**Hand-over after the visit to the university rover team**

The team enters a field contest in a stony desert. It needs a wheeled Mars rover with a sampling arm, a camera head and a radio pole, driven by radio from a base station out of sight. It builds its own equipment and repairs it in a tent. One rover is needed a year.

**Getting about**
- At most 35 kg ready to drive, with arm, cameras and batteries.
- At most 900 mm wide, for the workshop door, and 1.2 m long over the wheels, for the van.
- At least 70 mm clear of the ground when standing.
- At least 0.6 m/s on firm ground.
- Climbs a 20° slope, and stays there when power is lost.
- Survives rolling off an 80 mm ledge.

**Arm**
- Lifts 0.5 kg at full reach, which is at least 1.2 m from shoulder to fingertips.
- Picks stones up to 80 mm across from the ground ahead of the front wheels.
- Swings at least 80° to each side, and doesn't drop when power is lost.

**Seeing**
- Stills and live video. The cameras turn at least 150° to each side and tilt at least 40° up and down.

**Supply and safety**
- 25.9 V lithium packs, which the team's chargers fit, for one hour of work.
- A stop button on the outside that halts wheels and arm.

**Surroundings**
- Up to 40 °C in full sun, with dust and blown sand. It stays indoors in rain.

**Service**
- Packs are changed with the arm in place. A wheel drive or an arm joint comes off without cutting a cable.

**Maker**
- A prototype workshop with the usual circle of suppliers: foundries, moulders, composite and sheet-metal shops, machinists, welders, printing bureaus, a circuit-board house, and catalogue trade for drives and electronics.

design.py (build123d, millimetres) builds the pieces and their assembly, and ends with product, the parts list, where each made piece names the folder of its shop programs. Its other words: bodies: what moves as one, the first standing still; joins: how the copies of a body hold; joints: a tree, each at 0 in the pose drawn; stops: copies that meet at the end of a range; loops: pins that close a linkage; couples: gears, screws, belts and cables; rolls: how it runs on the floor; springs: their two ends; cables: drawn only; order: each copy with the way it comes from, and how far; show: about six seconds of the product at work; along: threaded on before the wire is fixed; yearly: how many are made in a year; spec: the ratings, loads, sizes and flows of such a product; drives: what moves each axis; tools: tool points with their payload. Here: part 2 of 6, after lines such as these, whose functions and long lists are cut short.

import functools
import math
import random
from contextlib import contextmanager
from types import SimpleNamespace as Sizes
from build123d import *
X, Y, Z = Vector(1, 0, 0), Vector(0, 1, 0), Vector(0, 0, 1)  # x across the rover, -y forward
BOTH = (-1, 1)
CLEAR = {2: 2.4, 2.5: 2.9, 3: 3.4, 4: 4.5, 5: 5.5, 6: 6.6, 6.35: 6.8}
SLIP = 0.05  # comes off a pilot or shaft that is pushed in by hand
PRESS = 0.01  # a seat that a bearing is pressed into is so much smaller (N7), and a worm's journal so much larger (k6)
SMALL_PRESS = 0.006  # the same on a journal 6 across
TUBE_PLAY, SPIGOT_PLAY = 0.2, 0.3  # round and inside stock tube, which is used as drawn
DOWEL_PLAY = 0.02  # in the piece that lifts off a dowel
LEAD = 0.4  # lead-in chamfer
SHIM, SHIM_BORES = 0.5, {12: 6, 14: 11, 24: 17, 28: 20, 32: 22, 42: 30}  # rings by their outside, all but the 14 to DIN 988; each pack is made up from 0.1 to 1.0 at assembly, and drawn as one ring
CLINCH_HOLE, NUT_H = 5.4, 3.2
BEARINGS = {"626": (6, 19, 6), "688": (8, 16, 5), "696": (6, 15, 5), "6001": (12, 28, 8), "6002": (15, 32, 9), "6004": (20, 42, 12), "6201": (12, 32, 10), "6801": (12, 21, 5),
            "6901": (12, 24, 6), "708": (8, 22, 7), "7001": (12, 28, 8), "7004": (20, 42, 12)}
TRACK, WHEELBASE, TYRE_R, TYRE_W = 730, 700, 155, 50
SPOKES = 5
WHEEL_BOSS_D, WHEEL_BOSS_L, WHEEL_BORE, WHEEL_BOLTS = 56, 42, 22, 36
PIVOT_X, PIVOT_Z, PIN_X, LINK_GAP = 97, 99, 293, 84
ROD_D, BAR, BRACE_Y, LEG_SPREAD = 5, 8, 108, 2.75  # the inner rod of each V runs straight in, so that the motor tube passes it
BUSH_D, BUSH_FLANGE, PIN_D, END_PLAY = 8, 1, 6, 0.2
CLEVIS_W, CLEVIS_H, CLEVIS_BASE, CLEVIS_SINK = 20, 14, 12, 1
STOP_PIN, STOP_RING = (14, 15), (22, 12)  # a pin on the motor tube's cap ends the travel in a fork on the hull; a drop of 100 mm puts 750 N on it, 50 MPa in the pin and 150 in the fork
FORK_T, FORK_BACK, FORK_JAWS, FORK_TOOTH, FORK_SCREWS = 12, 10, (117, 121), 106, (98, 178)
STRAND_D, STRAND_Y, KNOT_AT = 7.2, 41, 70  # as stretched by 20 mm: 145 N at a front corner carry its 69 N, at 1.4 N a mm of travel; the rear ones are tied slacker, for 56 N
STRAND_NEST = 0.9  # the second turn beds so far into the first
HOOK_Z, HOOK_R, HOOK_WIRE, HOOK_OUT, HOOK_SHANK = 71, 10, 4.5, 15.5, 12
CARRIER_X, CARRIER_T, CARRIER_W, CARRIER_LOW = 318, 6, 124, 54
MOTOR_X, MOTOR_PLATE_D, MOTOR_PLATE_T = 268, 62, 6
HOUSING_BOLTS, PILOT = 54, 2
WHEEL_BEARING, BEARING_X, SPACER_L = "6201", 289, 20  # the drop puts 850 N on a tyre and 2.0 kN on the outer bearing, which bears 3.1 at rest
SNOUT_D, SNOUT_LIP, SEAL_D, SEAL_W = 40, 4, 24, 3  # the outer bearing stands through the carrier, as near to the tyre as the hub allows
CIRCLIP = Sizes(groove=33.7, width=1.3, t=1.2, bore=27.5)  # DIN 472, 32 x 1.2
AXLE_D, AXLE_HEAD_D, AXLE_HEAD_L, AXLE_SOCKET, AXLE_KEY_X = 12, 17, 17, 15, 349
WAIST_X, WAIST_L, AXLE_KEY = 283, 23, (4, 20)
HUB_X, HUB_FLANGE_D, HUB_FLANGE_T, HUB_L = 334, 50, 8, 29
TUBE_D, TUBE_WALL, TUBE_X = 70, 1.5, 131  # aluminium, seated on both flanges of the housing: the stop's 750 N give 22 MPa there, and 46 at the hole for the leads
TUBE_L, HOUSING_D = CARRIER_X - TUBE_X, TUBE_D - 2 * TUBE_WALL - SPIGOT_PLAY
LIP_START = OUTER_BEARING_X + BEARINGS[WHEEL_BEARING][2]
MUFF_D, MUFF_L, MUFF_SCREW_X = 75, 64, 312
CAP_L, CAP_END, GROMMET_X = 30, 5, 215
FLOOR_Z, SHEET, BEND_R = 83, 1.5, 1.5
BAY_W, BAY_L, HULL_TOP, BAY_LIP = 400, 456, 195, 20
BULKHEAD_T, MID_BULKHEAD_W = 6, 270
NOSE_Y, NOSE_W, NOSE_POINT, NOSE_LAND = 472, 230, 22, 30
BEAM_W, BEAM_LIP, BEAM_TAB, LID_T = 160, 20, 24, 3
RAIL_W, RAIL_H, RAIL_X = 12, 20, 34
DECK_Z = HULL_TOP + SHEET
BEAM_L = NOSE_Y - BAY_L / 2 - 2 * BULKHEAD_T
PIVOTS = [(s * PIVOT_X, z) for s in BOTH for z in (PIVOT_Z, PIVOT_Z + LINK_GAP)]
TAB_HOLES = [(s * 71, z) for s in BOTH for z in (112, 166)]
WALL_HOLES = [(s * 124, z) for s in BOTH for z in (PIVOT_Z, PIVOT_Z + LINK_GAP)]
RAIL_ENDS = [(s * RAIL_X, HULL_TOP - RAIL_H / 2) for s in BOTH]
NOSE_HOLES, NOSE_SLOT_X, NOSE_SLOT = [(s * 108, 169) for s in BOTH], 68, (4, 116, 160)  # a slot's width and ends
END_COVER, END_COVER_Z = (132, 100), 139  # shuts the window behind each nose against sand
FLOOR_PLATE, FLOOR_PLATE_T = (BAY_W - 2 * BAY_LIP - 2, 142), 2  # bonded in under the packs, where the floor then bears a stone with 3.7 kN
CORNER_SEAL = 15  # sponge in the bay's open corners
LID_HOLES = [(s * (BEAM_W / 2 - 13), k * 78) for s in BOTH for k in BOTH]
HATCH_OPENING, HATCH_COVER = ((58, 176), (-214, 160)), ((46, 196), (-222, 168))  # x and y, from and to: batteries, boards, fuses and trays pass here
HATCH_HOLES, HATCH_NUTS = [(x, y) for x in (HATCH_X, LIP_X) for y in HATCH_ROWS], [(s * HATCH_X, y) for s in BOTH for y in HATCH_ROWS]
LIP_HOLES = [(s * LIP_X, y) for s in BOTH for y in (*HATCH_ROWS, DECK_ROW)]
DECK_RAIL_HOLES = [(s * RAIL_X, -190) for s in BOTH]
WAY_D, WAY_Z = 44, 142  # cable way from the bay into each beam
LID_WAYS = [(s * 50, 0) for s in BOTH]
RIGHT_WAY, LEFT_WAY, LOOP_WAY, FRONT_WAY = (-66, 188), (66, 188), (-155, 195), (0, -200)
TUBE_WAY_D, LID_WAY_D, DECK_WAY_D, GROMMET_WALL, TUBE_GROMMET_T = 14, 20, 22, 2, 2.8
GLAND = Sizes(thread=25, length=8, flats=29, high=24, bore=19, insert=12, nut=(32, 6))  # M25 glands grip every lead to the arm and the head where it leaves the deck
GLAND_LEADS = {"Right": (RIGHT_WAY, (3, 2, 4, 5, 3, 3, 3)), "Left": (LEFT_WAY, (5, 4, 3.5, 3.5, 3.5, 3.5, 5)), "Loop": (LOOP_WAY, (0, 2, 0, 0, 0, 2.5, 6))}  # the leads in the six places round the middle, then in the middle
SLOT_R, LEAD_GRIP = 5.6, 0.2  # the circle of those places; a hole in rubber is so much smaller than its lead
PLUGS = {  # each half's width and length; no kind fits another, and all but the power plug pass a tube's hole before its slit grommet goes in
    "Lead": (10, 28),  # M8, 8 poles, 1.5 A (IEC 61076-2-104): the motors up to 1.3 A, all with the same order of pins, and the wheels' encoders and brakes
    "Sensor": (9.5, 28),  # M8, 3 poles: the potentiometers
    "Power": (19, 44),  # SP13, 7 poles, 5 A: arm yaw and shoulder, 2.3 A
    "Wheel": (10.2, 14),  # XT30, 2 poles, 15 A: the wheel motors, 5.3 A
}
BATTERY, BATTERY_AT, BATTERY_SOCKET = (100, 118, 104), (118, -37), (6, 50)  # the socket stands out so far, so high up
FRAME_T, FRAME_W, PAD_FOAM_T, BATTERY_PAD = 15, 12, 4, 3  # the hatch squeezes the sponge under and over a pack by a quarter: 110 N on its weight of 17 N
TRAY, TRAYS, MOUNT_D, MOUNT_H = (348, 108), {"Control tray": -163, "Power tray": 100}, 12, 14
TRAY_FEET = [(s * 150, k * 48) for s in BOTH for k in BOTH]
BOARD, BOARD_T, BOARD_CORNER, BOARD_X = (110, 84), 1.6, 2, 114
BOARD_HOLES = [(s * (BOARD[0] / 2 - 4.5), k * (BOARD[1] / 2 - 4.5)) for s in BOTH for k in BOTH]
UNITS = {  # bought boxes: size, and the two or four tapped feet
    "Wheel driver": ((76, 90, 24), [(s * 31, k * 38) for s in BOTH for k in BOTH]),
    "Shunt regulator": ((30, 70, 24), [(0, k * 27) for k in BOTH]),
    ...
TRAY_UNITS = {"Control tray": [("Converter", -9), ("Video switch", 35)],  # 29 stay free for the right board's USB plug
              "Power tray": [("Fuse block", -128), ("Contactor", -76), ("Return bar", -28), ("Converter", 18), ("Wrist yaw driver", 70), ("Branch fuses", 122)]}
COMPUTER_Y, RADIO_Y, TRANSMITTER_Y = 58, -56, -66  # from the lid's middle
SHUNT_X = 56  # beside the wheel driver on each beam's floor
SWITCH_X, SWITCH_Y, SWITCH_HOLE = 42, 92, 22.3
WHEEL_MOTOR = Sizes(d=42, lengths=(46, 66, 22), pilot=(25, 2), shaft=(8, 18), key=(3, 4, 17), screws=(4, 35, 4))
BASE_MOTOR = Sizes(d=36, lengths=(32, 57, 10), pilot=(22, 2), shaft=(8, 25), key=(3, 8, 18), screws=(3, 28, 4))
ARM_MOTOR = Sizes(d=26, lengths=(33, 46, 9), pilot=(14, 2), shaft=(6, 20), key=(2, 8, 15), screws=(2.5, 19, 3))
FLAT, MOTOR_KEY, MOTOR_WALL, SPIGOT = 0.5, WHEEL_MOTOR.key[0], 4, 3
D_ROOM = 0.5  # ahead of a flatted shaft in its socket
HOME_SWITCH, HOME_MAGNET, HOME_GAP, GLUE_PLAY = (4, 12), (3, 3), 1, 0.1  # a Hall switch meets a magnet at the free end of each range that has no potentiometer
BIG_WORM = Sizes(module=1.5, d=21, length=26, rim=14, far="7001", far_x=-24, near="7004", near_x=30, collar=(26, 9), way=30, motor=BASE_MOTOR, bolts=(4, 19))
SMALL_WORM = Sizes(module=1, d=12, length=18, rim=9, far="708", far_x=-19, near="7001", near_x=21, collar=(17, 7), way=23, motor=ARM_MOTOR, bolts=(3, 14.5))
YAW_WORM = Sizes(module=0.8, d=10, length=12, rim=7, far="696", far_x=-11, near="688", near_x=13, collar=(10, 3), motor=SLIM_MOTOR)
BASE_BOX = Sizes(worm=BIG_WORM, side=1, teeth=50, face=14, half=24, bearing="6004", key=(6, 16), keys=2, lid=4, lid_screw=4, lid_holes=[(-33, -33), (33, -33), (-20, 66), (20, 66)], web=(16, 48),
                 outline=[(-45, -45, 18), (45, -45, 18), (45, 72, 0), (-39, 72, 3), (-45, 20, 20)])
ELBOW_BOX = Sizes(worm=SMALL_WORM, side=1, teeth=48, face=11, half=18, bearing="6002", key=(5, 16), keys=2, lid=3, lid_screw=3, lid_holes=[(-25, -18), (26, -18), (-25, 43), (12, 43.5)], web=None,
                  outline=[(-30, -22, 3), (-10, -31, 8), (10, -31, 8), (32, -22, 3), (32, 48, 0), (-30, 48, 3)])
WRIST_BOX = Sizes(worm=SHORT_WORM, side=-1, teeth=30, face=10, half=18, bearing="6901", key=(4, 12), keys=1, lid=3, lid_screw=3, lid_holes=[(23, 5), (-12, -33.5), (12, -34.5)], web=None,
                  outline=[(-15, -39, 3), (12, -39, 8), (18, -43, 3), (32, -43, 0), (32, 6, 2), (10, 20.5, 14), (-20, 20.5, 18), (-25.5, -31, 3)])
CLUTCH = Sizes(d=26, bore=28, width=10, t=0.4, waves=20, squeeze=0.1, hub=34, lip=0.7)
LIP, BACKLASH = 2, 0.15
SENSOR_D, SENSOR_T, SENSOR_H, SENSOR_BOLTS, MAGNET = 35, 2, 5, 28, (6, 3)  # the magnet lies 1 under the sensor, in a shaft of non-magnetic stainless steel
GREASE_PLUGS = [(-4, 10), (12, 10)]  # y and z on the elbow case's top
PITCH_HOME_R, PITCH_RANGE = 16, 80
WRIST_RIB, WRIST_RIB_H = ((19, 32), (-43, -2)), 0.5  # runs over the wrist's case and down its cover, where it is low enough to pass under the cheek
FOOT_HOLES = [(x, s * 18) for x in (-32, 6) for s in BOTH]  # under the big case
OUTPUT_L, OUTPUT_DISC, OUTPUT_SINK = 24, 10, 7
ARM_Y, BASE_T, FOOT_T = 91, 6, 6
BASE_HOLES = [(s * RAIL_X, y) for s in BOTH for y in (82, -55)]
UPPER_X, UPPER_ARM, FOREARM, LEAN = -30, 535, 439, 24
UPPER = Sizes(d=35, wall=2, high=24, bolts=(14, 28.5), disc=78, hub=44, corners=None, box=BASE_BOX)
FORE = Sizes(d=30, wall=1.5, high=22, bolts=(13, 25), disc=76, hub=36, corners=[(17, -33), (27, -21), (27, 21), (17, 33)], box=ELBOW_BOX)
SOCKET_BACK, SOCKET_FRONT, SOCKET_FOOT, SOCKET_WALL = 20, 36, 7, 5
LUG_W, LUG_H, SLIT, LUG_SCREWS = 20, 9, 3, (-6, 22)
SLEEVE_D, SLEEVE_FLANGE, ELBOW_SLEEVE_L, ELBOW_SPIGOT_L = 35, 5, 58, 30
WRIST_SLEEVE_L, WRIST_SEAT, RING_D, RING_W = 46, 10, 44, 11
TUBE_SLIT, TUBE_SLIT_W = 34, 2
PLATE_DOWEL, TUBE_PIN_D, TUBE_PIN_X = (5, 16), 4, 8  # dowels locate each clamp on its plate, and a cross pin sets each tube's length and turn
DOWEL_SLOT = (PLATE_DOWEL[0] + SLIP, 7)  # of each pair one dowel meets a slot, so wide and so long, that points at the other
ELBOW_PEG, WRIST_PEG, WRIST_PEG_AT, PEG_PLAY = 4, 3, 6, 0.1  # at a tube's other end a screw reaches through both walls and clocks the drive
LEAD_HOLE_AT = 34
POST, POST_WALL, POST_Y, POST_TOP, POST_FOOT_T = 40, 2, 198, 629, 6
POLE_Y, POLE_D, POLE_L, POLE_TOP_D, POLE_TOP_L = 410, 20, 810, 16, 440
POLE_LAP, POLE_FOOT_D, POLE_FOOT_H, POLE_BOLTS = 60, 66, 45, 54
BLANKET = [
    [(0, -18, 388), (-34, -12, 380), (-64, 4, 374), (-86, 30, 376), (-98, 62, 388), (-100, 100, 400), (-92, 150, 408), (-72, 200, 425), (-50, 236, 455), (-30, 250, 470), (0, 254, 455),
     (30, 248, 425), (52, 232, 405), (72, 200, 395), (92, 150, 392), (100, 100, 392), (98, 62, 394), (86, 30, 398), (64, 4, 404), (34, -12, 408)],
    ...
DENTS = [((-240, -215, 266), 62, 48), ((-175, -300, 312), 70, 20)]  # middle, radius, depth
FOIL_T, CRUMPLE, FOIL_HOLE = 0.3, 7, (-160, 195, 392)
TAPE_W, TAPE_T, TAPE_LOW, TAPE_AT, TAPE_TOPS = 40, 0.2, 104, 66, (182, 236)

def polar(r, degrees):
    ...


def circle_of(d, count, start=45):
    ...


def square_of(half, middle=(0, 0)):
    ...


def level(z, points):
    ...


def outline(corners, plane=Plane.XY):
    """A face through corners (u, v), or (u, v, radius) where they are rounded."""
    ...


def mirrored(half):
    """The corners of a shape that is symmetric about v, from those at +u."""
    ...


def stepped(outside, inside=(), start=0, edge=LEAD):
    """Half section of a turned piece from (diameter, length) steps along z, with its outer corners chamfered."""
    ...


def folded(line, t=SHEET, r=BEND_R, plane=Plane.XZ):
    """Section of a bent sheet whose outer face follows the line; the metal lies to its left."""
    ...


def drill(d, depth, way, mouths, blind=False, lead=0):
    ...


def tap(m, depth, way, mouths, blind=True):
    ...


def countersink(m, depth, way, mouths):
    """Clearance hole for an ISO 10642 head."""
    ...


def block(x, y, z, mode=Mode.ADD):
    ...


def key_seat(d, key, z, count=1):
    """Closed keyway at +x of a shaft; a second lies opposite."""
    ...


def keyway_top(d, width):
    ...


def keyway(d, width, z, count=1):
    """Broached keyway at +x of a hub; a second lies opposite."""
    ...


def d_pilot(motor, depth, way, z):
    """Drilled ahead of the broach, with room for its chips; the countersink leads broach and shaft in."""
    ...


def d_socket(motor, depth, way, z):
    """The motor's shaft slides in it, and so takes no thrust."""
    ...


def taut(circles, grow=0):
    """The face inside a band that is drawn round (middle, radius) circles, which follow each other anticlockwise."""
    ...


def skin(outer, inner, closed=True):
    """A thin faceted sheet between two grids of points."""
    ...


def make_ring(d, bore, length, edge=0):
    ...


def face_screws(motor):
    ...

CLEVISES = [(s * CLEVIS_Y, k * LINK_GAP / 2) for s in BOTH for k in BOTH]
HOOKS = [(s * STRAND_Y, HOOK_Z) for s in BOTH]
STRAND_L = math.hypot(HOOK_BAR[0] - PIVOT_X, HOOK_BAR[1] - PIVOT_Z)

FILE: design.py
def make_carrier():
    w, ear = CARRIER_W / 2, HOOK_Z + 9
    with BuildPart() as carrier:
        extrude(outline(mirrored([(w, -CARRIER_LOW, 5), (w, CARRIER_LOW + 2, 8), (STRAND_Y + 10, ear, 7), (STRAND_Y - 10, ear, 7), (STRAND_Y - 22, CARRIER_LOW, 10)])), CARRIER_T, dir=Z)
        for k in BOTH:  # grooves that clock the clevises
            block((-w, w), (k * LINK_GAP / 2 - CLEVIS_H / 2 - SLIP, k * LINK_GAP / 2 + CLEVIS_H / 2 + SLIP), (0, CLEVIS_SINK), Mode.SUBTRACT)
        drill(SNOUT_D, CARRIER_T, Z, [(0, 0, 0)], lead=LEAD)
        drill(CLEAR[5], CARRIER_T, Z, level(0, CLEVISES + HOOKS))
        drill(CLEAR[4], CARRIER_T, Z, level(0, circle_of(HOUSING_BOLTS, 4)))
    return carrier.part


def make_bearing_housing():  # inside the tube
    start, plate = MOTOR_X + MOTOR_PLATE_T - PILOT, MOTOR_X + MOTOR_PLATE_T
    with BuildPart() as housing:
        revolve(stepped([(HOUSING_D, WAIST_X - start), (SNOUT_D, WAIST_L), (HOUSING_D, CARRIER_X - WAIST_X - WAIST_L), (SNOUT_D - SLIP, LIP_START + SNOUT_LIP - CARRIER_X)],
                        [(MOTOR_PLATE_D, PILOT), (44, 5), (BEARINGS[WHEEL_BEARING][1] - PRESS, LIP_START - plate - 5), (SEAL_D, SNOUT_LIP)], start - CARRIER_X), Axis.Z)
        revolve(stepped([(CIRCLIP.groove, CIRCLIP.width)], start=BEARING_X - CIRCLIP.width - CARRIER_X, edge=0), Axis.Z, mode=Mode.SUBTRACT)
        tap(4, CARRIER_X - plate, -Z, level(0, circle_of(HOUSING_BOLTS, 4)), blind=False)  # in both flanges: the motor comes off by itself
        for s in BOTH:
            tap(4, 9, X * -s, [(s * HOUSING_D / 2, 0, MUFF_SCREW_X - CARRIER_X)])
    return housing.part


def make_motor_plate():
    with BuildPart() as plate:
        revolve(stepped([(MOTOR_PLATE_D - SLIP, MOTOR_PLATE_T)], [(WHEEL_MOTOR.pilot[0] + SLIP, MOTOR_PLATE_T)]), Axis.Z)
        drill(CLEAR[4], MOTOR_PLATE_T, Z, level(0, face_screws(WHEEL_MOTOR) + circle_of(HOUSING_BOLTS, 4)))
    return plate.part


AXLE_SLOT = -AXLE_HEAD_L - MOTOR_KEY, AXLE_SOCKET - AXLE_HEAD_L - MOTOR_KEY / 2  # the motor's key stands in a slot through the wall


def make_axle():
    head, end, bore = -AXLE_HEAD_L, HUB_X + HUB_L - 0.5 - BEARING_X, WHEEL_MOTOR.shaft[0]
    with BuildPart() as axle:
        revolve(stepped([(AXLE_HEAD_D, -head), (AXLE_D, end)], start=head), Axis.Z)
        drill(bore, AXLE_SOCKET, Z, [(0, 0, head)], blind=True, lead=LEAD)
        with BuildSketch(Plane.YZ):
            SlotCenterPoint((0, sum(AXLE_SLOT) / 2), (0, AXLE_SLOT[1]), MOTOR_KEY)
        extrude(amount=AXLE_HEAD_D, mode=Mode.SUBTRACT)
        key_seat(AXLE_D, AXLE_KEY, AXLE_KEY_X - BEARING_X)
        tap(5, 12, -Z, [(0, 0, end)])
    return axle.part


def make_axle_spacer():
    return make_ring(AXLE_HEAD_D, AXLE_D + 0.1, SPACER_L, LEAD)


def make_seal_sleeve():
    return make_ring(AXLE_HEAD_D, AXLE_D + 0.1, HUB_X - LIP_START, LEAD)


def make_hub():
    with BuildPart() as hub:
        revolve(stepped([(HUB_FLANGE_D, HUB_FLANGE_T), (WHEEL_BORE - 0.1, HUB_L - HUB_FLANGE_T)], [(AXLE_D, HUB_L)]), Axis.Z)
        keyway(AXLE_D, AXLE_KEY[0], (0, HUB_L))
        tap(4, HUB_FLANGE_T, Z, level(0, circle_of(WHEEL_BOLTS, SPOKES, 0)), blind=False)
    return hub.part


def make_motor_tube():
    with BuildPart() as tube:
        revolve(stepped([(TUBE_D, TUBE_L)], [(TUBE_D - 2 * TUBE_WALL, TUBE_L)], edge=0), Axis.Z)
        drill(TUBE_WAY_D, 5, -Y, [(0, TUBE_D / 2, GROMMET_X - TUBE_X)])
        drill(CLEAR[4], TUBE_D, -X, [(TUBE_D / 2, 0, MUFF_SCREW_X - TUBE_X)])
    return tube.part


def make_tube_socket():
    with BuildPart() as socket:
        revolve(stepped([(MUFF_D + 2, 8), (MUFF_D, MUFF_L - 8)], [(TUBE_D + 0.1, MUFF_L)], -MUFF_L, 0.8), Axis.Z)
        drill(CLEAR[4], MUFF_D, -X, [(MUFF_D / 2, 0, MUFF_SCREW_X - CARRIER_X)])
    return socket.part


def make_tube_cap():
    end = CAP_END + STOP_PIN[1]
    with BuildPart() as cap:
        revolve(stepped([STOP_PIN, (MUFF_D, CAP_L - 8), (MUFF_D + 2, 8)], [(0, end), (TUBE_D + 0.1, CAP_L - CAP_END)], -end, 0.8), Axis.Z)
    return cap.part


def make_eye_screw():
    with BuildPart() as eye:
        revolve(stepped([(5, HOOK_SHANK), (10, 2), (5.5, HOOK_OUT - HOOK_R - 2)], start=-HOOK_SHANK), Axis.Z)
        with Locations(Pos(0, 0, HOOK_OUT) * Rot(90, 0, 0)):
            Torus(HOOK_R, HOOK_WIRE / 2)
    return eye.part


def make_strand():
    """A catheter wound twice round the lower pivot bar at the origin and through the eye on +x, and knotted."""
    pitch = STRAND_D - STRAND_NEST
    low, high, close = ((core + STRAND_D + pitch) / 2 for core in (BAR - 1, HOOK_WIRE, 0.3))  # it flattens on the bar
    side = [(0, low), (10, low), (KNOT_AT - 12, close), (STRAND_L - 40, close), (STRAND_L - 6, high), (STRAND_L, high)]
    with BuildPart() as strand:
        with BuildLine() as loop:
            for s in BOTH:
                FilletPolyline(*[(x, s * y) for x, y in side], radius=60)
            ThreePointArc((0, low), (-low, 0), (0, -low))
            ThreePointArc((STRAND_L, high), (STRAND_L + high, 0), (STRAND_L, -high))
        with BuildSketch(Plane.YZ):
            with Locations(*[(low + s * pitch / 2, 0) for s in BOTH]):
                Circle(STRAND_D / 2)
        sweep(path=loop.wire())
        with BuildSketch(Plane.XY.offset(-STRAND_D / 2 - 0.2)):  # the knot, and the two cut ends
            with Locations((KNOT_AT, 0)):
                RectangleRounded(2 * STRAND_D + 2, 4 * STRAND_D + 1, 3)
        extrude(amount=STRAND_D + 1.5)
        with BuildSketch():
            with Locations(*[(KNOT_AT + s * (STRAND_D + 0.4) / 2, 0) for s in BOTH]):
                Circle(STRAND_D / 2)
                Circle(1, mode=Mode.SUBTRACT)
        extrude(amount=12)
    return strand.part


# ---------------------------------------------------------------- hull

def bulkhead_features(window_top, side_edge, side_top):
    extrude(outline(mirrored([(61, FLOOR_Z + 12, 10), (61, window_top, 10)])), BULKHEAD_T, dir=Z, mode=Mode.SUBTRACT)
    for s in BOTH:
        extrude(outline([(s * x, z, 8) for x, z in ((82, 112), (side_edge, 112), (side_edge, side_top), (82, side_top))]), BULKHEAD_T, dir=Z, mode=Mode.SUBTRACT)
    drill(BUSH_D, BULKHEAD_T, Z, level(0, PIVOTS))
    tap(5, BULKHEAD_T, Z, level(0, TAB_HOLES), blind=False)


def make_mid_bulkhead():
    with BuildPart() as bulkhead:
        extrude(outline(mirrored([(MID_BULKHEAD_W / 2, FLOOR_Z, 6), (MID_BULKHEAD_W / 2, HULL_TOP, 6)])), BULKHEAD_T, dir=Z)
        bulkhead_features(HULL_TOP - RAIL_H - 3, 124, 170)
        tap(5, BULKHEAD_T, Z, level(0, WALL_HOLES), blind=False)
        drill(CLEAR[6], BULKHEAD_T, Z, level(0, RAIL_ENDS))
    return bulkhead.part


def make_end_bulkhead():
    with BuildPart() as bulkhead:
        extrude(outline(mirrored([(NOSE_W / 2, FLOOR_Z, 2), (NOSE_W / 2, HULL_TOP, 2)])), BULKHEAD_T, dir=Z)
        bulkhead_features(HULL_TOP - 12, 105, 160)
        tap(4, BULKHEAD_T, Z, level(0, NOSE_HOLES), blind=False)
    return bulkhead.part


def make_nose():
    w, land = NOSE_W / 2, NOSE_W / 2 - NOSE_LAND
    with BuildPart() as nose:  # -y is forward; the bulkhead's face is y = 0
        extrude(folded([(w, 0), (land, 0), (0, -NOSE_POINT), (-land, 0), (-w, 0)], plane=Plane.XY.offset(FLOOR_Z)), HULL_TOP - FLOOR_Z, dir=Z)
        drill(11, SHEET, -Y, [(x, 0, z) for x, z in PIVOTS])
        drill(CLEAR[4], SHEET, -Y, [(x, 0, z) for x, z in NOSE_HOLES])
        width, low, high = NOSE_SLOT
        for s in BOTH:
            facet = Pos(0, -NOSE_POINT, 0) * Rot(0, 0, s * NOSE_ANGLE) * Pos(s * NOSE_SLOT_X, 0, 0)
            extrude(facet * outline([(-width / 2, low, 1), (width / 2, low, 1), (width / 2, high, 1), (-width / 2, high, 1)], Plane.XZ), 2 * SHEET, both=True, mode=Mode.SUBTRACT)
    return nose.part


def make_end_cover():
    return plate(END_COVER, SHEET, [], 10)


def make_floor_plate():
    return plate(FLOOR_PLATE, FLOOR_PLATE_T, [], 10)


def make_corner_seal():
    return plate((CORNER_SEAL, HULL_TOP - FLOOR_Z - 2 * SHEET), CORNER_SEAL, [], 2)


def make_bay():  # the middle of the hull, under the blanket
    w, l, bend = BAY_W / 2, BAY_L / 2, SHEET + BEND_R
    with BuildPart() as bay:
        extrude(folded([(BAY_LIP - w, HULL_TOP), (-w, HULL_TOP), (-w, FLOOR_Z), (w, FLOOR_Z), (w, HULL_TOP), (w - BAY_LIP, HULL_TOP)]), l - bend - 1, both=True)
        extrude(folded([(-l, HULL_TOP), (-l, FLOOR_Z), (l, FLOOR_Z), (l, HULL_TOP)], plane=Plane.YZ), w - bend - 1, both=True)
        for d, holes in ((12, PIVOTS), (CLEAR[5], WALL_HOLES + TAB_HOLES), (CLEAR[6], RAIL_ENDS), (WAY_D, [(0, WAY_Z)])):
            drill(d, BAY_L, Y, [(x, -l, z) for x, z in holes])
        drill(CLINCH_HOLE, SHEET, -Z, level(HULL_TOP, LIP_HOLES))
        drill(CLEAR[4], SHEET, Z, level(FLOOR_Z, [(x, y + middle) for middle in TRAYS.values() for x, y in TRAY_FEET]))
    return bay.part


def make_beam():
    w, l, bend = BEAM_W / 2, BEAM_L / 2, SHEET + BEND_R
    with BuildPart() as beam:
        extrude(folded([(-w, HULL_TOP - bend), (-w, FLOOR_Z), (w, FLOOR_Z), (w, HULL_TOP - bend)]), l, both=True)  # floor and walls reach the bulkheads, against sand
        for s in BOTH:
            block((-w, w), sorted((s * (l - bend), s * l)), (FLOOR_Z + 16, HULL_TOP - 16), Mode.SUBTRACT)
        for s, k in square_of(1):  # the bends end short of the tabs, so that the punch passes between them
            block(sorted((s * (w - bend - 0.5), s * w)), sorted((k * (l - bend), k * l)), (FLOOR_Z, FLOOR_Z + bend + 0.5), Mode.SUBTRACT)
        for turn in (Rot(0, 0, 0), Rot(0, 0, 180)):
            extrude(turn * folded([(w, HULL_TOP - 2 * bend), (w, HULL_TOP), (w - BEAM_LIP, HULL_TOP)]), l - BEAM_TAB, both=True)
            extrude(turn * folded([(w - BEAM_TAB, -l), (w, -l), (w, l), (w - BEAM_TAB, l)], plane=Plane.XY.offset(FLOOR_Z + 18)), HULL_TOP - FLOOR_Z - 36, dir=Z)
        drill(CLEAR[5], BEAM_L, Y, [(x, -l, z) for x, z in TAB_HOLES])
        drill(CLEAR[4], BEAM_W, X, [(-w, 0, z) for z in FORK_SCREWS])
        drill(CLINCH_HOLE, SHEET, -Z, level(HULL_TOP, LID_HOLES))
        drill(CLEAR[4], SHEET, Z, level(FLOOR_Z, feet_of("Wheel driver") + feet_of("Shunt regulator", SHUNT_X)))
    return beam.part


def feet_of(name, x=0, y=0):
    return [(x + u, y + v) for u, v in UNITS[name][1]]


def plate(size, t, holes, corner=4):
    """A flat rectangular sheet with (diameter, places) holes."""
    with BuildPart() as sheet:
        with BuildSketch():
            RectangleRounded(*size, corner)
            for d, places in holes:
                with Locations(*places):
                    Circle(d / 2, mode=Mode.SUBTRACT)
        extrude(amount=t)
    return sheet.part


def make_front_lid():
    return plate((BEAM_W - 1, BEAM_L - 1), LID_T, [(CLEAR[4], LID_HOLES + feet_of("Computer", 0, COMPUTER_Y) + feet_of("Data radio", 0, RADIO_Y)), (LID_WAY_D, LID_WAYS)])


def make_rear_lid():
    pole = [(x, y + POLE_Y - WHEELBASE / 2) for x, y in circle_of(POLE_BOLTS, 3, 90)]
    return plate((BEAM_W - 1, BEAM_L - 1), LID_T, [(CLEAR[4], LID_HOLES + feet_of("Video transmitter", 0, TRANSMITTER_Y) + pole), (LID_WAY_D, LID_WAYS), (POLE_D + 8, [(0, POLE_Y - WHEELBASE / 2)]), (SWITCH_HOLE, [(s * SWITCH_X, SWITCH_Y) for s in BOTH])])


ARM_HOLES, POST_HOLES = [(x, ARM_Y - y) for x, y in BASE_HOLES], [(s * RAIL_X, POST_Y) for s in BOTH]


def panel(spans, corner):
    """A face with rounded corners, from its ends in x and in y."""
    (left, right), (front, rear) = spans
    return outline([(left, front, corner), (right, front, corner), (right, rear, corner), (left, rear, corner)])


def make_deck():
    holes = [(CLEAR[4], LIP_HOLES + DECK_RAIL_HOLES), (CLINCH_HOLE, HATCH_NUTS), (CLEAR[6], ARM_HOLES + POST_HOLES), (SENSOR_D + 8, [(0, ARM_Y)]), (DECK_WAY_D, [FRONT_WAY]), (DECK_WAY_D + 10, [(0, POST_Y)]),
             (GLAND.thread + 0.5, [way for way, _ in GLAND_LEADS.values()])]
    with BuildPart() as deck:
        add(plate((BAY_W, BAY_L), SHEET, holes))
        for s in BOTH:
            extrude(panel(([s * x for x in HATCH_OPENING[0]], HATCH_OPENING[1]), 4), SHEET, dir=Z, mode=Mode.SUBTRACT)
    return deck.part


def make_hatch():
    with BuildPart() as hatch:
        extrude(panel(HATCH_COVER, 6), SHEET, dir=Z)
        drill(CLEAR[4], SHEET, Z, level(0, HATCH_HOLES))
    return hatch.part


def make_rail():
    l = BAY_L / 2 - SHEET
    with BuildPart() as rail:
        Box(RAIL_W, 2 * l, RAIL_H)
        for s in BOTH:
            tap(6, 14, Y * -s, [(0, s * l, 0)])
        for m, holes in ((6, ARM_HOLES + POST_HOLES), (4, DECK_RAIL_HOLES)):
            tap(m, 12, -Z, [(0, y, RAIL_H / 2) for x, y in holes if x > 0])
    return rail.part


def make_battery_frame():
    with BuildPart() as nest:
        with BuildSketch():
            RectangleRounded(BATTERY[0] + 2 * FRAME_W, BATTERY[1] + 2 * FRAME_W, 10)
            RectangleRounded(*BATTERY[:2], 5, mode=Mode.SUBTRACT)
        extrude(amount=FRAME_T)
    return nest.part


def make_battery_pad():
    return plate((BATTERY[0] - 2, BATTERY[1] - 2), PAD_FOAM_T, [], 6)


BOARD_POSTS = [(s * BOARD_X + x, y) for s in BOTH for x, y in BOARD_HOLES]


def tray_holes(tray):
    return TRAY_FEET + [foot for name, x in TRAY_UNITS[tray] for foot in feet_of(name, x)]


def make_control_tray():
    return plate(TRAY, SHEET, [(CLEAR[4], tray_holes("Control tray")), (4.2, BOARD_POSTS)])


def make_power_tray():
    return plate(TRAY, SHEET, [(CLEAR[4], tray_holes("Power tray"))])


def make_motor_board():
    return plate(BOARD, BOARD_T, [(3.2, BOARD_HOLES)], BOARD_CORNER)


BLANKET_STEPS = (5, 4)  # facets to a cell, round the rings and between them


def blanket_points():
    """The outer and inner face of the crumpled film. It lies flat on the nose, where it is taped."""
    around, down = BLANKET_STEPS
    rings, chance = [[Vector(*p) for p in ring] for ring in BLANKET], random.Random(35)
    spread = lambda a, b, steps: [a + (b - a) * (k / steps) for k in range(steps)]
    rings = [[p for a, b in zip(ring, ring[1:] + ring[:1]) for p in spread(a, b, around)] for ring in rings]
    columns = [[p for a, b in zip(column, column[1:]) for p in spread(a, b, down)] + [column[-1]] for column in zip(*rings)]
    grid, outer, inner = list(zip(*columns)), [], []
    for i, row in enumerate(grid):
        outer.append([])
        inner.append([])
        for j, p in enumerate(row):
            along = row[(j + 1) % len(row)] - row[j - 1]
            falling = grid[min(i + 1, len(grid) - 1)][j] - grid[max(i - 1, 0)][j]
            normal = along.cross(falling).normalized()
            if p.Y < -NOSE_Y and p.Z < HULL_TOP + 5:
                p, normal = p - Y * (0.1 if abs(p.X) <= NOSE_W / 2 - NOSE_LAND else 5.5), -Y  # it bulges over the screws
            else:
                fold = math.sin(1.3 * j + 0.7 * i) * 0.5 + chance.uniform(-1, 1)
                p += normal * (fold * min(CRUMPLE, along.length / 6)) + along * chance.uniform(-0.12, 0.12) + falling * chance.uniform(-0.12, 0.12)
                p -= normal * sum(depth * max(0, 1 - ((row[j] - Vector(middle)).length / r) ** 2) for middle, r, depth in DENTS)
            inner[-1].append(p)
            outer[-1].append(p + normal * FOIL_T)
    return outer, inner


def make_blanket():
    with BuildPart() as blanket:
        add(skin(*blanket_points()), clean=False)
        add(Solid.make_cylinder(10, 50, Plane(Vector(FOIL_HOLE) - Z * 25)), mode=Mode.SUBTRACT, clean=False)  # for the elbow's cable
    return blanket.part


NOSE_ANGLE = math.degrees(math.atan2(NOSE_POINT, NOSE_W / 2 - NOSE_LAND))


def make_tape(top):
    """Runs up the nose's facet (y = 0), steps onto the film and leans back with it."""
    step, knee = FOIL_T + 0.4, HULL_TOP + 12
    line = [(0, TAPE_LOW), (0, 156), (-step, 158), (-step, min(top, knee)), *([(4, top)] if top > knee else [])]
    with BuildPart() as tape:
        extrude(outline(line + [(y - TAPE_T, z) for y, z in line[::-1]], Plane.YZ), TAPE_W / 2, both=True)
    return tape.part


# ---------------------------------------------------------------- worm drives

def centres(box):
    return (box.worm.d + box.worm.module * box.teeth) / 2


def room_d(box):
    return box.worm.module * (box.teeth + 2) + 3


def inner_face(box):
    """From the wheel's middle to the inner face of each output bearing."""
    return box.half - LIP - BEARINGS[box.bearing][2]


def motor_face(worm):
    """Where the case ends at the motor."""
    return worm.near_x + BEARINGS[worm.near][2] + SPIGOT


def ring_d(size):
    """A shoulder that touches only a bearing's inner ring."""
    bore, d, _ = BEARINGS[size]
    return math.floor(bore + 0.32 * (d - bore))


def lip_d(size):
    """A shoulder that touches only a bearing's outer ring."""
    return BEARINGS[size][1] - (6 if BEARINGS[size][1] > 30 else 4)


PITCH_MAGNET = polar(PITCH_HOME_R, 180 + PITCH_RANGE)  # the hand finds it by rising, away from the rover and the ground


def make_worm_case(box, feet=()):
    worm, a, end = box.worm, box.side * centres(box), motor_face(box.worm)
    (_, far_d, far_w), (_, near_d, _), seat_d = BEARINGS[worm.far], BEARINGS[worm.near], BEARINGS[box.bearing][1]
    with BuildPart() as case:
        extrude(outline(box.outline), box.half, both=True)
        drill(room_d(box), box.half + inner_face(box), -Z, [(0, 0, box.half)], lead=LEAD)
        drill(seat_d - PRESS, 2 * box.half - LIP, -Z, [(0, 0, box.half)])
        drill(lip_d(box.bearing), 2 * box.half, -Z, [(0, 0, box.half)])
        drill(near_d, end - worm.near_x, -X, [(end, a, 0)], lead=LEAD)
        for d, x in ((worm.way, worm.far_x + 1), (far_d - PRESS, worm.far_x - far_w), (lip_d(worm.far), worm.far_x - far_w - 1)):
            drill(d, end - x, -X, [(end, a, 0)])
        tap(worm.bolts[0], 2 * worm.bolts[0], -X, [(end, y, z) for y, z in square_of(worm.bolts[1], (a, 0))])
        tap(box.lid_screw, 2 * box.lid_screw, -Z, level(box.half, box.lid_holes))
        if feet:  # a ring pocket saves weight in the big case
            revolve(stepped([(room_d(box), 10)], [(seat_d + 12, 10)], -box.half, 0), Axis.Z, mode=Mode.SUBTRACT)
            tap(5, 9, -Y, [(x, a + box.half, z) for x, z in feet])
        if box is ELBOW_BOX:
            tap(4, 10, X, [(box.outline[0][0], y, z) for y, z in GREASE_PLUGS], blind=False)
        if box is WRIST_BOX:
            drill(HOME_MAGNET[0] + GLUE_PLAY, HOME_MAGNET[1], Z, [(*PITCH_MAGNET, -box.half)], blind=True)
    return case.part

def make_worm_cover(box, shape=None, t=None, ears=(), sensor=True):
    t, seat = t or box.lid, inner_face(box) - box.half
    bore, seat_d, width = BEARINGS[box.bearing]
    with BuildPart() as cover:  # z = 0 lies on the case
        extrude(outline(shape or box.outline), t, dir=Z)
        revolve(stepped([(min(seat_d + 8, room_d(box) - 6), -seat - 3), (room_d(box) - SLIP, 3)], start=seat, edge=0), Axis.Z)
        drill(seat_d - PRESS, width + SHIM, Z, [(0, 0, seat)], lead=LEAD)
        drill(lip_d(box.bearing) if seat_d > 32 else ring_d(box.bearing) + 3, width + 1, Z, [(0, 0, seat)])
        drill(bore + 1, t - seat, Z, [(0, 0, seat)])
        countersink(box.lid_screw, t, -Z, level(t, box.lid_holes))
        if box is WRIST_BOX:
            block(*WRIST_RIB, (t, t + WRIST_RIB_H))
        if sensor:
            tap(3, t + LIP, -Z, level(t, circle_of(SENSOR_BOLTS, 6, 0)), blind=False)
        if t > box.lid:  # the sensor stands as near to its magnet as on a thin cover
            drill(SENSOR_D + 1, t - box.lid, -Z, [(0, 0, t)])
        if ears:
            drill(CLEAR[6], t, Z, level(0, ears))
    return cover.part


def make_yaw_base():  # the cover of the yaw drive, which is also the arm's foot
    ends = [y for _, y in BASE_HOLES]
    return make_worm_cover(BASE_BOX, mirrored([(45, min(ends) - 9, 8), (45, max(ends) + 9, 8)]), BASE_T, BASE_HOLES)


def journal(size):
    """The shaft that a bearing is pressed on."""
    bore = BEARINGS[size][0]
    return round(bore + (PRESS if bore > 6 else SMALL_PRESS), 3)


def worm_steps(worm):
    """Diameters and lengths of the worm, from its far journal on."""
    (far_d, _, far_w), near_w = BEARINGS[worm.far], BEARINGS[worm.near][2]
    root, collar_x, half = worm.d - 2.5 * worm.module, worm.near_x - worm.collar[1], worm.length / 2
    return [(far_d, far_w), (root, -worm.far_x - half), (worm.d + 2 * worm.module, worm.length), (root, collar_x - half), worm.collar, (journal(worm.near), near_w)]


def worm_socket(worm):
    """Where the worm ends, and how deep it is bored for the motor's shaft."""
    end = worm.near_x + BEARINGS[worm.near][2]
    face = YAW_MOTOR_FACE if worm is YAW_WORM else motor_face(worm) + MOTOR_WALL
    return end, end - (face - worm.motor.shaft[1]) + (1 if worm.motor.key else D_ROOM)


def make_worm_blank(worm):
    end, depth = worm_socket(worm)
    with BuildPart() as blank:
        revolve(stepped(worm_steps(worm), start=worm.far_x - BEARINGS[worm.far][2]), Axis.Z)
        if worm.motor.key:
            drill(worm.motor.shaft[0], depth, -Z, [(0, 0, end)], blind=True, lead=LEAD)
        else:
            d_pilot(worm.motor, depth, -Z, end)
    return blank.part


def worm_groove(worm):
    """Root radius, and the groove's width there; the flanks stand at 20 degrees."""
    return worm.d / 2 - 1.2 * worm.module, math.pi * worm.module / 2 - 2.4 * worm.module * math.tan(math.radians(20))


def worm_keyway(worm):
    """Its ends along the worm: it takes the key of the motor's shaft, which slides in from outside."""
    return motor_face(worm) + MOTOR_WALL - worm.motor.key[2] - 1, motor_face(worm) - SPIGOT


def make_worm(worm):
    lead, (root, width), high = math.pi * worm.module, worm_groove(worm), 2.3 * worm.module
    flare, turns = high * math.tan(math.radians(20)), math.ceil(worm.length / 2 / lead) + 1
    section = outline([(root, -width / 2), (root + high, -width / 2 - flare), (root + high, width / 2 + flare), (root, width / 2)], Plane.XZ)
    groove = Solid.sweep(section, Edge.make_helix(lead, lead, worm.d / 2), is_frenet=True)
    with BuildPart() as screw:
        revolve(stepped([(worm.d + 2 * worm.module, worm.length)], start=-worm.length / 2), Axis.Z)
        for k in range(-turns, turns):
            add(Pos(0, 0, k * lead) * groove, mode=Mode.SUBTRACT)
        add(make_worm_blank(worm) - Solid.make_cylinder(worm.d, worm.length, Plane.XY.offset(-worm.length / 2)))
        if worm.motor.key:
            keyway(worm.motor.shaft[0], worm.motor.key[0], worm_keyway(worm))
        else:
            end, depth = worm_socket(worm)
            d_socket(worm.motor, depth, -Z, end)
    return screw.part


def throat_section(box, z):
    """The outline of a wheel at z from its middle, as a hob of the worm's form leaves it when it is fed straight in."""
    m, r_worm, a = box.worm.module, box.worm.d / 2, centres(box)
    chord = lambda r: math.sqrt(max(r * r - z * z, 0))
    reach = chord(r_worm + 1.25 * m)
    root, tip = a - reach, min(a - chord(r_worm - m), a - r_worm + 1.5 * m)

    def flank(r, side):
        angles = []
        for k in range(41):
            y = reach - (r - root) * k / 40  # from the worm's axis
            x = side * (math.pi * m / 4 + BACKLASH / 2 - (math.hypot(y, z) - r_worm) * math.tan(math.radians(20))) + m / 2 * math.atan2(z, y)
            u = math.sqrt(max(r * r - (a - y) ** 2, 0))
            angles += [math.atan2(s * u, a - y) - (s * u - x) / (a - r_worm) for s in BOTH]
        return math.degrees(side * max(side * angle for angle in angles))

    radii, pitch, edges = (root, (root + tip) / 2, tip), 360 / box.teeth, []
    fall, rise = ([(r, flank(r, side) + pitch / 2) for r in radii] for side in BOTH)
    for k in range(box.teeth):
        down, up, following = ([Vector(*polar(r, angle + pitch * n), z) for r, angle in points] for points, n in ((fall[::-1], k), (rise, k), (fall[-1:], k + 1)))
        edges += [Edge.make_spline(down), Edge.make_line(down[-1], up[0]), Edge.make_spline(up), Edge.make_line(up[-1], following[0])]
    return Wire(edges)


def wheel_rim(box):
    return Solid.make_loft([throat_section(box, box.worm.rim * k / 6) for k in range(-3, 4)])


def make_worm_wheel(box):
    d, shoulder, end = BEARINGS[box.bearing][0], ring_d(box.bearing), inner_face(box)
    with BuildPart() as wheel:
        add(wheel_rim(box))
        revolve(stepped([(shoulder + 4, end + box.face / 2 - 1), (shoulder, 1)], start=-box.face / 2, edge=0), Axis.Z)
        drill(d, end + box.face / 2, Z, [(0, 0, -box.face / 2)], lead=0.3)
        keyway(d, box.key[0], (-box.face, box.half), box.keys)
        if box.web:
            drill(box.web[0], box.face, Z, level(-box.face / 2, circle_of(box.web[1], 6, 30)))
    return wheel.part


def make_elbow_wheel():
    """A cup over the tolerance ring; its floor lies on the shaft's collar, and its bore centres it."""
    box, low = ELBOW_BOX, -ELBOW_BOX.face / 2
    with BuildPart() as wheel:
        add(wheel_rim(box))
        revolve(stepped([(CLUTCH.hub, inner_face(box) - low - 0.5), (ring_d(box.bearing), 0.5)], start=low, edge=0), Axis.Z)
        drill(CLUTCH.bore, CLUTCH.width, Z, [(0, 0, low)], lead=LEAD)
        drill(BEARINGS[box.bearing][0] + SLIP, inner_face(box) - low, Z, [(0, 0, low)])
    return wheel.part


def make_tolerance_ring():
    """A slit ring of corrugated spring strip; the wheel's bore presses its waves down."""
    pitch, radii = 354 / CLUTCH.waves, (CLUTCH.d / 2, CLUTCH.bore / 2 + CLUTCH.squeeze - CLUTCH.t)
    line = [(radii[top], pitch * (k + share)) for k in range(CLUTCH.waves) for share, top in ((0.1, 0), (0.4, 1), (0.6, 1), (0.9, 0))]
    with BuildPart() as ring:
        extrude(outline([polar(r + CLUTCH.t, angle) for r, angle in line] + [polar(r, angle) for r, angle in line[::-1]]), CLUTCH.width, dir=Z)
    return ring.part


def wheel_key_z(box):
    return (inner_face(box) - box.face / 2) / 2


def output_end(box):
    return -box.half - 1 - OUTPUT_L + OUTPUT_SINK


def output_key_z(box):
    return output_end(box) + 1.5 + box.key[1] / 2


def make_output_shaft(box):
    d, inner, start, end = BEARINGS[box.bearing][0], inner_face(box), output_end(box) + 0.5, box.half + box.lid - 1
    collar, low = inner - box.face / 2, (d, -inner - start)
    with BuildPart() as shaft:
        if box is ELBOW_BOX:  # a lip keeps the tolerance ring on its seat
            revolve(stepped([low, (ring_d(box.bearing), collar - CLUTCH.lip), (CLUTCH.bore - 0.4, CLUTCH.lip), (CLUTCH.d, CLUTCH.width), (d, end + box.face / 2 - CLUTCH.width)], start=start), Axis.Z)
        else:
            revolve(stepped([low, (ring_d(box.bearing), collar), (d, end + box.face / 2)], start=start), Axis.Z)
            key_seat(d, box.key, wheel_key_z(box), box.keys)
        key_seat(d, box.key, output_key_z(box), box.keys)
        tap(6, 12, Z, [(0, 0, start)])
        drill(MAGNET[0] + GLUE_PLAY, MAGNET[1], -Z, [(0, 0, end)])
    return shaft.part


def make_angle_sensor():
    with BuildPart() as sensor:
        revolve(stepped([(SENSOR_D, SENSOR_T), (SENSOR_BOLTS - 8, SENSOR_H - SENSOR_T)]), Axis.Z)
        drill(CLEAR[3], SENSOR_T, Z, level(0, circle_of(SENSOR_BOLTS, 6, 0)))
    return sensor.part


def motor_seat(motor, play=SLIP):
    """Pilot hole and screw holes in the wall that carries a gearmotor; the wall lies from z = 0 up."""
    drill(motor.pilot[0] + play, MOTOR_WALL, Z, [(0, 0, 0)])
    drill(CLEAR[motor.screws[0]], MOTOR_WALL, Z, level(0, face_screws(motor)))


def make_motor_flange():
    half, seat = BASE_BOX.half, BEARINGS[BIG_WORM.near][1]
    with BuildPart() as flange:
        with BuildSketch():
            RectangleRounded(2 * half, 2 * half, 3)
        extrude(amount=MOTOR_WALL)
        revolve(stepped([(seat - SLIP, SPIGOT - SHIM)], [(lip_d(BIG_WORM.near), SPIGOT - SHIM)], SHIM - SPIGOT, 0), Axis.Z)
        motor_seat(BASE_MOTOR)
        drill(CLEAR[4], MOTOR_WALL, Z, level(0, square_of(BIG_WORM.bolts[1])))
    return flange.part


def make_motor_sleeve(outside, tube_seat=0):
    """Holds the arm motor behind a worm case; z = 0 lies on the case. With a seat, it takes the tube inside and is slit."""
    half, seat, end = ELBOW_BOX.half, BEARINGS[SMALL_WORM.near][1], SLEEVE_FLANGE + sum(length for _, length in outside)
    with BuildPart() as sleeve:
        revolve(stepped([(seat - SLIP, SPIGOT - SHIM), (SLEEVE_D, SLEEVE_FLANGE), *outside], [(lip_d(SMALL_WORM.near), SPIGOT - SHIM), (ARM_MOTOR.pilot[0] + SLIP, end)], SHIM - SPIGOT, 0.3), Axis.Z)
        with BuildSketch():
            RectangleRounded(2 * half, 2 * half, 3)
            Circle(SLEEVE_D / 2 - 1, mode=Mode.SUBTRACT)
        extrude(amount=SLEEVE_FLANGE)
        drill(ARM_MOTOR.d + 1, end - MOTOR_WALL, -Z, [(0, 0, end)], lead=0.3)
        drill(CLEAR[2.5], MOTOR_WALL, Z, level(0, face_screws(ARM_MOTOR)))
        drill(CLEAR[3], SLEEVE_FLANGE, Z, level(0, square_of(SMALL_WORM.bolts[1])))
        if tube_seat:
            drill(FORE.d + TUBE_PLAY, tube_seat, -Z, [(0, 0, end)], lead=0.3)
            tube_slit(SLEEVE_D, end, TUBE_SLIT)
            tap(WRIST_PEG, 5, X, [(-SLEEVE_D / 2, 0, WRIST_SEAT + WRIST_PEG_AT)], blind=False)
        else:
            drill(ELBOW_PEG + PEG_PLAY, 6, -X, [(SLEEVE_D / 2, 0, ELBOW_SLEEVE_L + RING_W / 2)])
    return sleeve.part


def tube_slit(d, end, length, width=TUBE_SLIT_W):
    """A slit at +x, from the end at z down; the cutter leaves it round."""
    low, high = sorted((end - length, end + math.copysign(width, length)))
    extrude(outline([(-width / 2, low, width / 2), (width / 2, low, width / 2), (width / 2, high, width / 2), (-width / 2, high, width / 2)], Plane.YZ), d, dir=X, mode=Mode.SUBTRACT)


def make_elbow_sleeve():
    return make_motor_sleeve([(SLEEVE_D, ELBOW_SLEEVE_L - SLEEVE_FLANGE), (UPPER.d - 2 * UPPER.wall - SPIGOT_PLAY, ELBOW_SPIGOT_L)])


def make_wrist_sleeve():
    return make_motor_sleeve([(SLEEVE_D, WRIST_SLEEVE_L - SLEEVE_FLANGE)], WRIST_SLEEVE_L - WRIST_SEAT)


# ---------------------------------------------------------------- arm links

SHOULDER_Z = DECK_Z + BASE_T + 3 * BASE_BOX.half + 1 + OUTPUT_L + FOOT_T + centres(BASE_BOX)
SHOULDER_X = UPPER_X + UPPER.high + OUTPUT_L + 1 + BASE_BOX.half  # the middle of the shoulder's case
UPPER_TUBE_L = UPPER_ARM - motor_face(SMALL_WORM) - ELBOW_SLEEVE_L + SOCKET_BACK
FORE_TUBE_L = FOREARM - motor_face(SMALL_WORM) - WRIST_SEAT + SOCKET_BACK
SHOULDER_FEET = [(SHOULDER_X + z, -x) for x, z in FOOT_HOLES]


def socket_holes(link):
    return [(s * link.bolts[0], k * link.bolts[1]) for s in BOTH for k in BOTH]


def socket_dowels(link):
    return [(0, s * link.bolts[1]) for s in BOTH]


def dowel_slot(link):
    """The middles of its two ends."""
    return [(0, link.bolts[1] + s * (DOWEL_SLOT[1] - DOWEL_SLOT[0]) / 2) for s in BOTH]


def dowel_seats(link, depth):
    """A hole locates the piece on an output plate's first dowel, and a slot clocks it on the second."""
    (width, length), (first, second) = DOWEL_SLOT, socket_dowels(link)
    drill(PLATE_DOWEL[0] + DOWEL_PLAY, depth, Z, [(*first, 0)])
    extrude(Pos(*second) * outline(mirrored([(width / 2, s * length / 2, width / 2) for s in BOTH])), depth, dir=Z, mode=Mode.SUBTRACT)


def make_output_plate(link, turned=False):
    d, nose = BEARINGS[link.box.bearing][0], LIP + 1
    nose_d = math.floor(2 * keyway_top(d, link.box.key[0]))  # bears on the inner ring; the keyways run out through it and leave no sliver
    with BuildPart() as hub:  # z = 0 is the outer face
        revolve(stepped([(link.disc, OUTPUT_DISC), (link.hub, OUTPUT_L - OUTPUT_DISC), (nose_d, nose)], [(d + 10, OUTPUT_SINK), (d, OUTPUT_L + nose - OUTPUT_SINK)], edge=0.6), Axis.Z)
        if link.corners and not turned:
            with BuildSketch():
                Circle(link.disc)
                add(outline(mirrored([(*corner, 3) for corner in link.corners])), mode=Mode.SUBTRACT)
            extrude(amount=OUTPUT_DISC, mode=Mode.SUBTRACT)
        keyway(d, link.box.key[0], (0, OUTPUT_L + nose), link.box.keys)
        drill(PLATE_DOWEL[0] - PRESS, OUTPUT_DISC, Z, level(0, socket_dowels(link)))
        tap(5, OUTPUT_DISC, Z, level(0, socket_holes(link)), blind=False)
    return hub.part


def make_end_washer(link):
    return make_ring(BEARINGS[link.box.bearing][0] + 9, CLEAR[6], 3, LEAD)


def lug_z(link):
    return link.high + link.d / 2 + SOCKET_WALL + LUG_H / 2 - 0.5


def make_tube_clamp(link):
    r, foot = link.d / 2 + SOCKET_WALL, link.bolts[1] + 6
    top = link.high + r
    with BuildPart() as clamp:  # the tube runs along x
        extrude(outline(mirrored([(foot, 0), (foot, SOCKET_FOOT), (r, SOCKET_FOOT), (r, top), (LUG_W / 2, top), (LUG_W / 2, top + LUG_H), ]), Plane.YZ.offset(-SOCKET_BACK)), SOCKET_BACK + SOCKET_FRONT, dir=X)
        drill(link.d + TUBE_PLAY, SOCKET_BACK + SOCKET_FRONT, -X, [(SOCKET_FRONT, 0, link.high)], lead=LEAD)
        block((-SOCKET_BACK, SOCKET_FRONT), (-SLIT / 2, SLIT / 2), (link.high, top + LUG_H), Mode.SUBTRACT)
        drill(CLEAR[5], SOCKET_FOOT, Z, level(0, socket_holes(link)))
        dowel_seats(link, SOCKET_FOOT)
        drill(TUBE_PIN_D - PRESS, 2 * r, Y, [(TUBE_PIN_X, -r, link.high)])
        drill(CLEAR[4], LUG_W / 2, -Y, [(x, LUG_W / 2, lug_z(link)) for x in LUG_SCREWS])
        tap(4, LUG_W / 2, Y, [(x, -LUG_W / 2, lug_z(link)) for x in LUG_SCREWS], blind=False)
        if link is FORE:
            tap(4, 8, -Z, [(*CLIP_AT, top + LUG_H)])
    return clamp.part


def make_shoulder_foot():
    with BuildPart() as foot:
        extrude(outline([(-24, -38, 8), (SHOULDER_X + BASE_BOX.half, -45, 6), (SHOULDER_X + BASE_BOX.half, 45, 6), (-24, 38, 8)]), FOOT_T, dir=Z)
        drill(CLEAR[5], FOOT_T, Z, level(0, socket_holes(UPPER)))
        dowel_seats(UPPER, FOOT_T)
        countersink(5, FOOT_T, Z, level(0, SHOULDER_FEET))
    return foot.part


def make_arm_tube(link, length, lead_at, peg, peg_at, slit=0):
    with BuildPart() as tube:
        revolve(stepped([(link.d, length)], [(link.d - 2 * link.wall, length)], edge=0), Axis.Z)
        drill(TUBE_WAY_D, 4, -X, [(link.d / 2, 0, length - lead_at)])
        drill(TUBE_PIN_D + DOWEL_PLAY, link.d, X, [(-link.d / 2, 0, SOCKET_BACK + TUBE_PIN_X)])
        drill(peg + PEG_PLAY, 4, X, [(-link.d / 2, 0, length - peg_at)])
        if slit:
            tube_slit(link.d, length, slit)
    return tube.part


UPPER_LEADS = ELBOW_SPIGOT_L + LEAD_HOLE_AT  # from each tube's end to the hole for its motor's leads
FORE_LEADS = MOTOR_WALL + sum(ARM_MOTOR.lengths) - WRIST_SEAT + LEAD_HOLE_AT


def make_upper_tube():
    return make_arm_tube(UPPER, UPPER_TUBE_L, UPPER_LEADS, ELBOW_PEG, RING_W / 2, TUBE_SLIT)


def make_forearm_tube():
    return make_arm_tube(FORE, FORE_TUBE_L, FORE_LEADS, WRIST_PEG, WRIST_PEG_AT)


RING_SCREW_X = RING_D / 2 + 4.5


def make_clamp_ring():
    with BuildPart() as ring:
        with BuildSketch():
            Circle(RING_D / 2)
            Rectangle(RING_SCREW_X + 5, LUG_W, align=(Align.MIN, Align.CENTER))
            fillet([v for v in vertices() if abs(v.Y) > 1 and v.X < RING_SCREW_X], 4.5)
            Rectangle(RING_D, SLIT, align=(Align.MIN, Align.CENTER), mode=Mode.SUBTRACT)
            Circle((UPPER.d + TUBE_PLAY) / 2, mode=Mode.SUBTRACT)
        extrude(amount=RING_W)
        drill(CLEAR[5], LUG_W / 2, -Y, [(RING_SCREW_X, LUG_W / 2, RING_W / 2)])
        tap(5, LUG_W / 2, Y, [(RING_SCREW_X, -LUG_W / 2, RING_W / 2)], blind=False)
        tap(ELBOW_PEG, 6, X, [(-RING_D / 2, 0, RING_W / 2)], blind=False)
    return ring.part


def make_tube_plug(link):
    bore = link.d - 2 * link.wall
    with BuildPart() as plug:  # its three ribs bend back in the tube
        revolve(stepped([(link.d, 1.5), *[(bore - 3, 2.5), (bore + 0.5, 0.8)] * 3], [(0, 1.5), (bore - 5.5, 9.9)], -1.5, 0), Axis.Z)
    return plug.part


def make_hose_clip():
    with BuildPart() as clip:  # DIN 3017
        revolve(stepped([(SLEEVE_D + 1.4, 9)], [(SLEEVE_D, 9)], edge=0), Axis.Z)
        block((SLEEVE_D / 2 + 0.2, SLEEVE_D / 2 + 8), (-8, 8), (0, 9))
    return clip.part


TIE_W, TIE_T = 3.5, 1
TIES = {  # the tube, the tail, the leads' diameter and number, and their middle in degrees from the head
    "Upper tie": Sizes(d=UPPER.d, tail=42, lead=3, count=1, at=-45),
    "Lead tie": Sizes(d=UPPER.d, tail=8, lead=3, count=1, at=-45),
    "Sleeve tie": Sizes(d=SLEEVE_D, tail=8, lead=6, count=1, at=-50),
    "Forearm tie": Sizes(d=FORE.d, tail=8, lead=3.5, count=4, at=-90),
}
POST_LEADS = [(14, 2), (8, 3), (-8, 3)]  # under the tie on the post's back: each one's place across it, and its diameter
BUNDLE_PITCH = 3.6


def tied_leads(tie):
    """The middles of the leads that lie side by side on the tube."""
    r = (tie.d + tie.lead) / 2
    return [polar(r, tie.at + math.degrees(BUNDLE_PITCH / r) * (k - (tie.count - 1) / 2)) for k in range(tie.count)]


def tie_band(circles):
    extrude(taut(circles, TIE_T), TIE_W / 2, both=True)
    extrude(taut(circles), TIE_W / 2, both=True, mode=Mode.SUBTRACT)


def tie_head(x, y, tail):
    block((x + 0.3, x + 5), (y - 2.5, y + 2.5), (-TIE_W / 2 - 0.5, TIE_W / 2 + 0.5))
    block((x + 1, x + tail), (y - TIE_T / 2, y + TIE_T / 2), (-TIE_W / 2, TIE_W / 2))


def make_cable_tie(piece):
    tie = TIES[piece]
    with BuildPart() as band:
        tie_band([((0, 0), tie.d / 2), *[(middle, (tie.lead - LEAD_GRIP) / 2) for middle in tied_leads(tie)]])
        tie_head(tie.d / 2, 0, tie.tail)
    return band.part


def make_post_tie():
    """Its head is at +x, and the post's back at -y."""
    corners = [(polar((POST / 2 - 2) * math.sqrt(2), 45 + 90 * k), 2) for k in range(4)]
    with BuildPart() as band:
        tie_band([*corners[:3], *[((-x, -(POST + d) / 2), (d - LEAD_GRIP) / 2) for x, d in POST_LEADS], corners[3]])
        tie_head(POST / 2, 13.5, 6)
    return band.part


def make_bundle_tie():
    tie = TIES["Forearm tie"]
    half, r = BUNDLE_PITCH * (tie.count - 1) / 2, (tie.lead - LEAD_GRIP) / 2
    with BuildPart() as band:
        tie_band([((s * half, 0), r) for s in BOTH])
        tie_head(half + r, 0, 14)
    return band.part


PLUG_BESIDE, PLUG_AHEAD, PLUG_TIE_AT = (BASE_MOTOR.d + PLUGS["Power"][0]) / 2, 26, 23  # a power plug lies along its motor: from that one's axis and tail, and the tie from the mating face


def make_plug_tie():
    can, grip = (BASE_MOTOR.d - 1) / 2, (PLUGS["Power"][0] - 1) / 2
    with BuildPart() as band:
        tie_band([((0, 0), can), ((-PLUG_BESIDE, 0), grip)])
        tie_head(can, 0, 8)
    return band.part


CLIP_WALL, CLIP_TAB = 1.5, 1
CABLE_CLIP = Sizes(bore=8.4, reach=11, width=10)  # holds the wrist's four leads on the elbow's axis, where its turning asks no length of them
LEAD_CLIP = Sizes(bore=3.3, reach=9, width=8)  # takes the pull of the jaw motor's lead
CLIP_AT = 2, -(LUG_W + SLIT) / 4


def clip_middle(clip):
    return -clip.reach, CLIP_WALL + clip.bore / 2
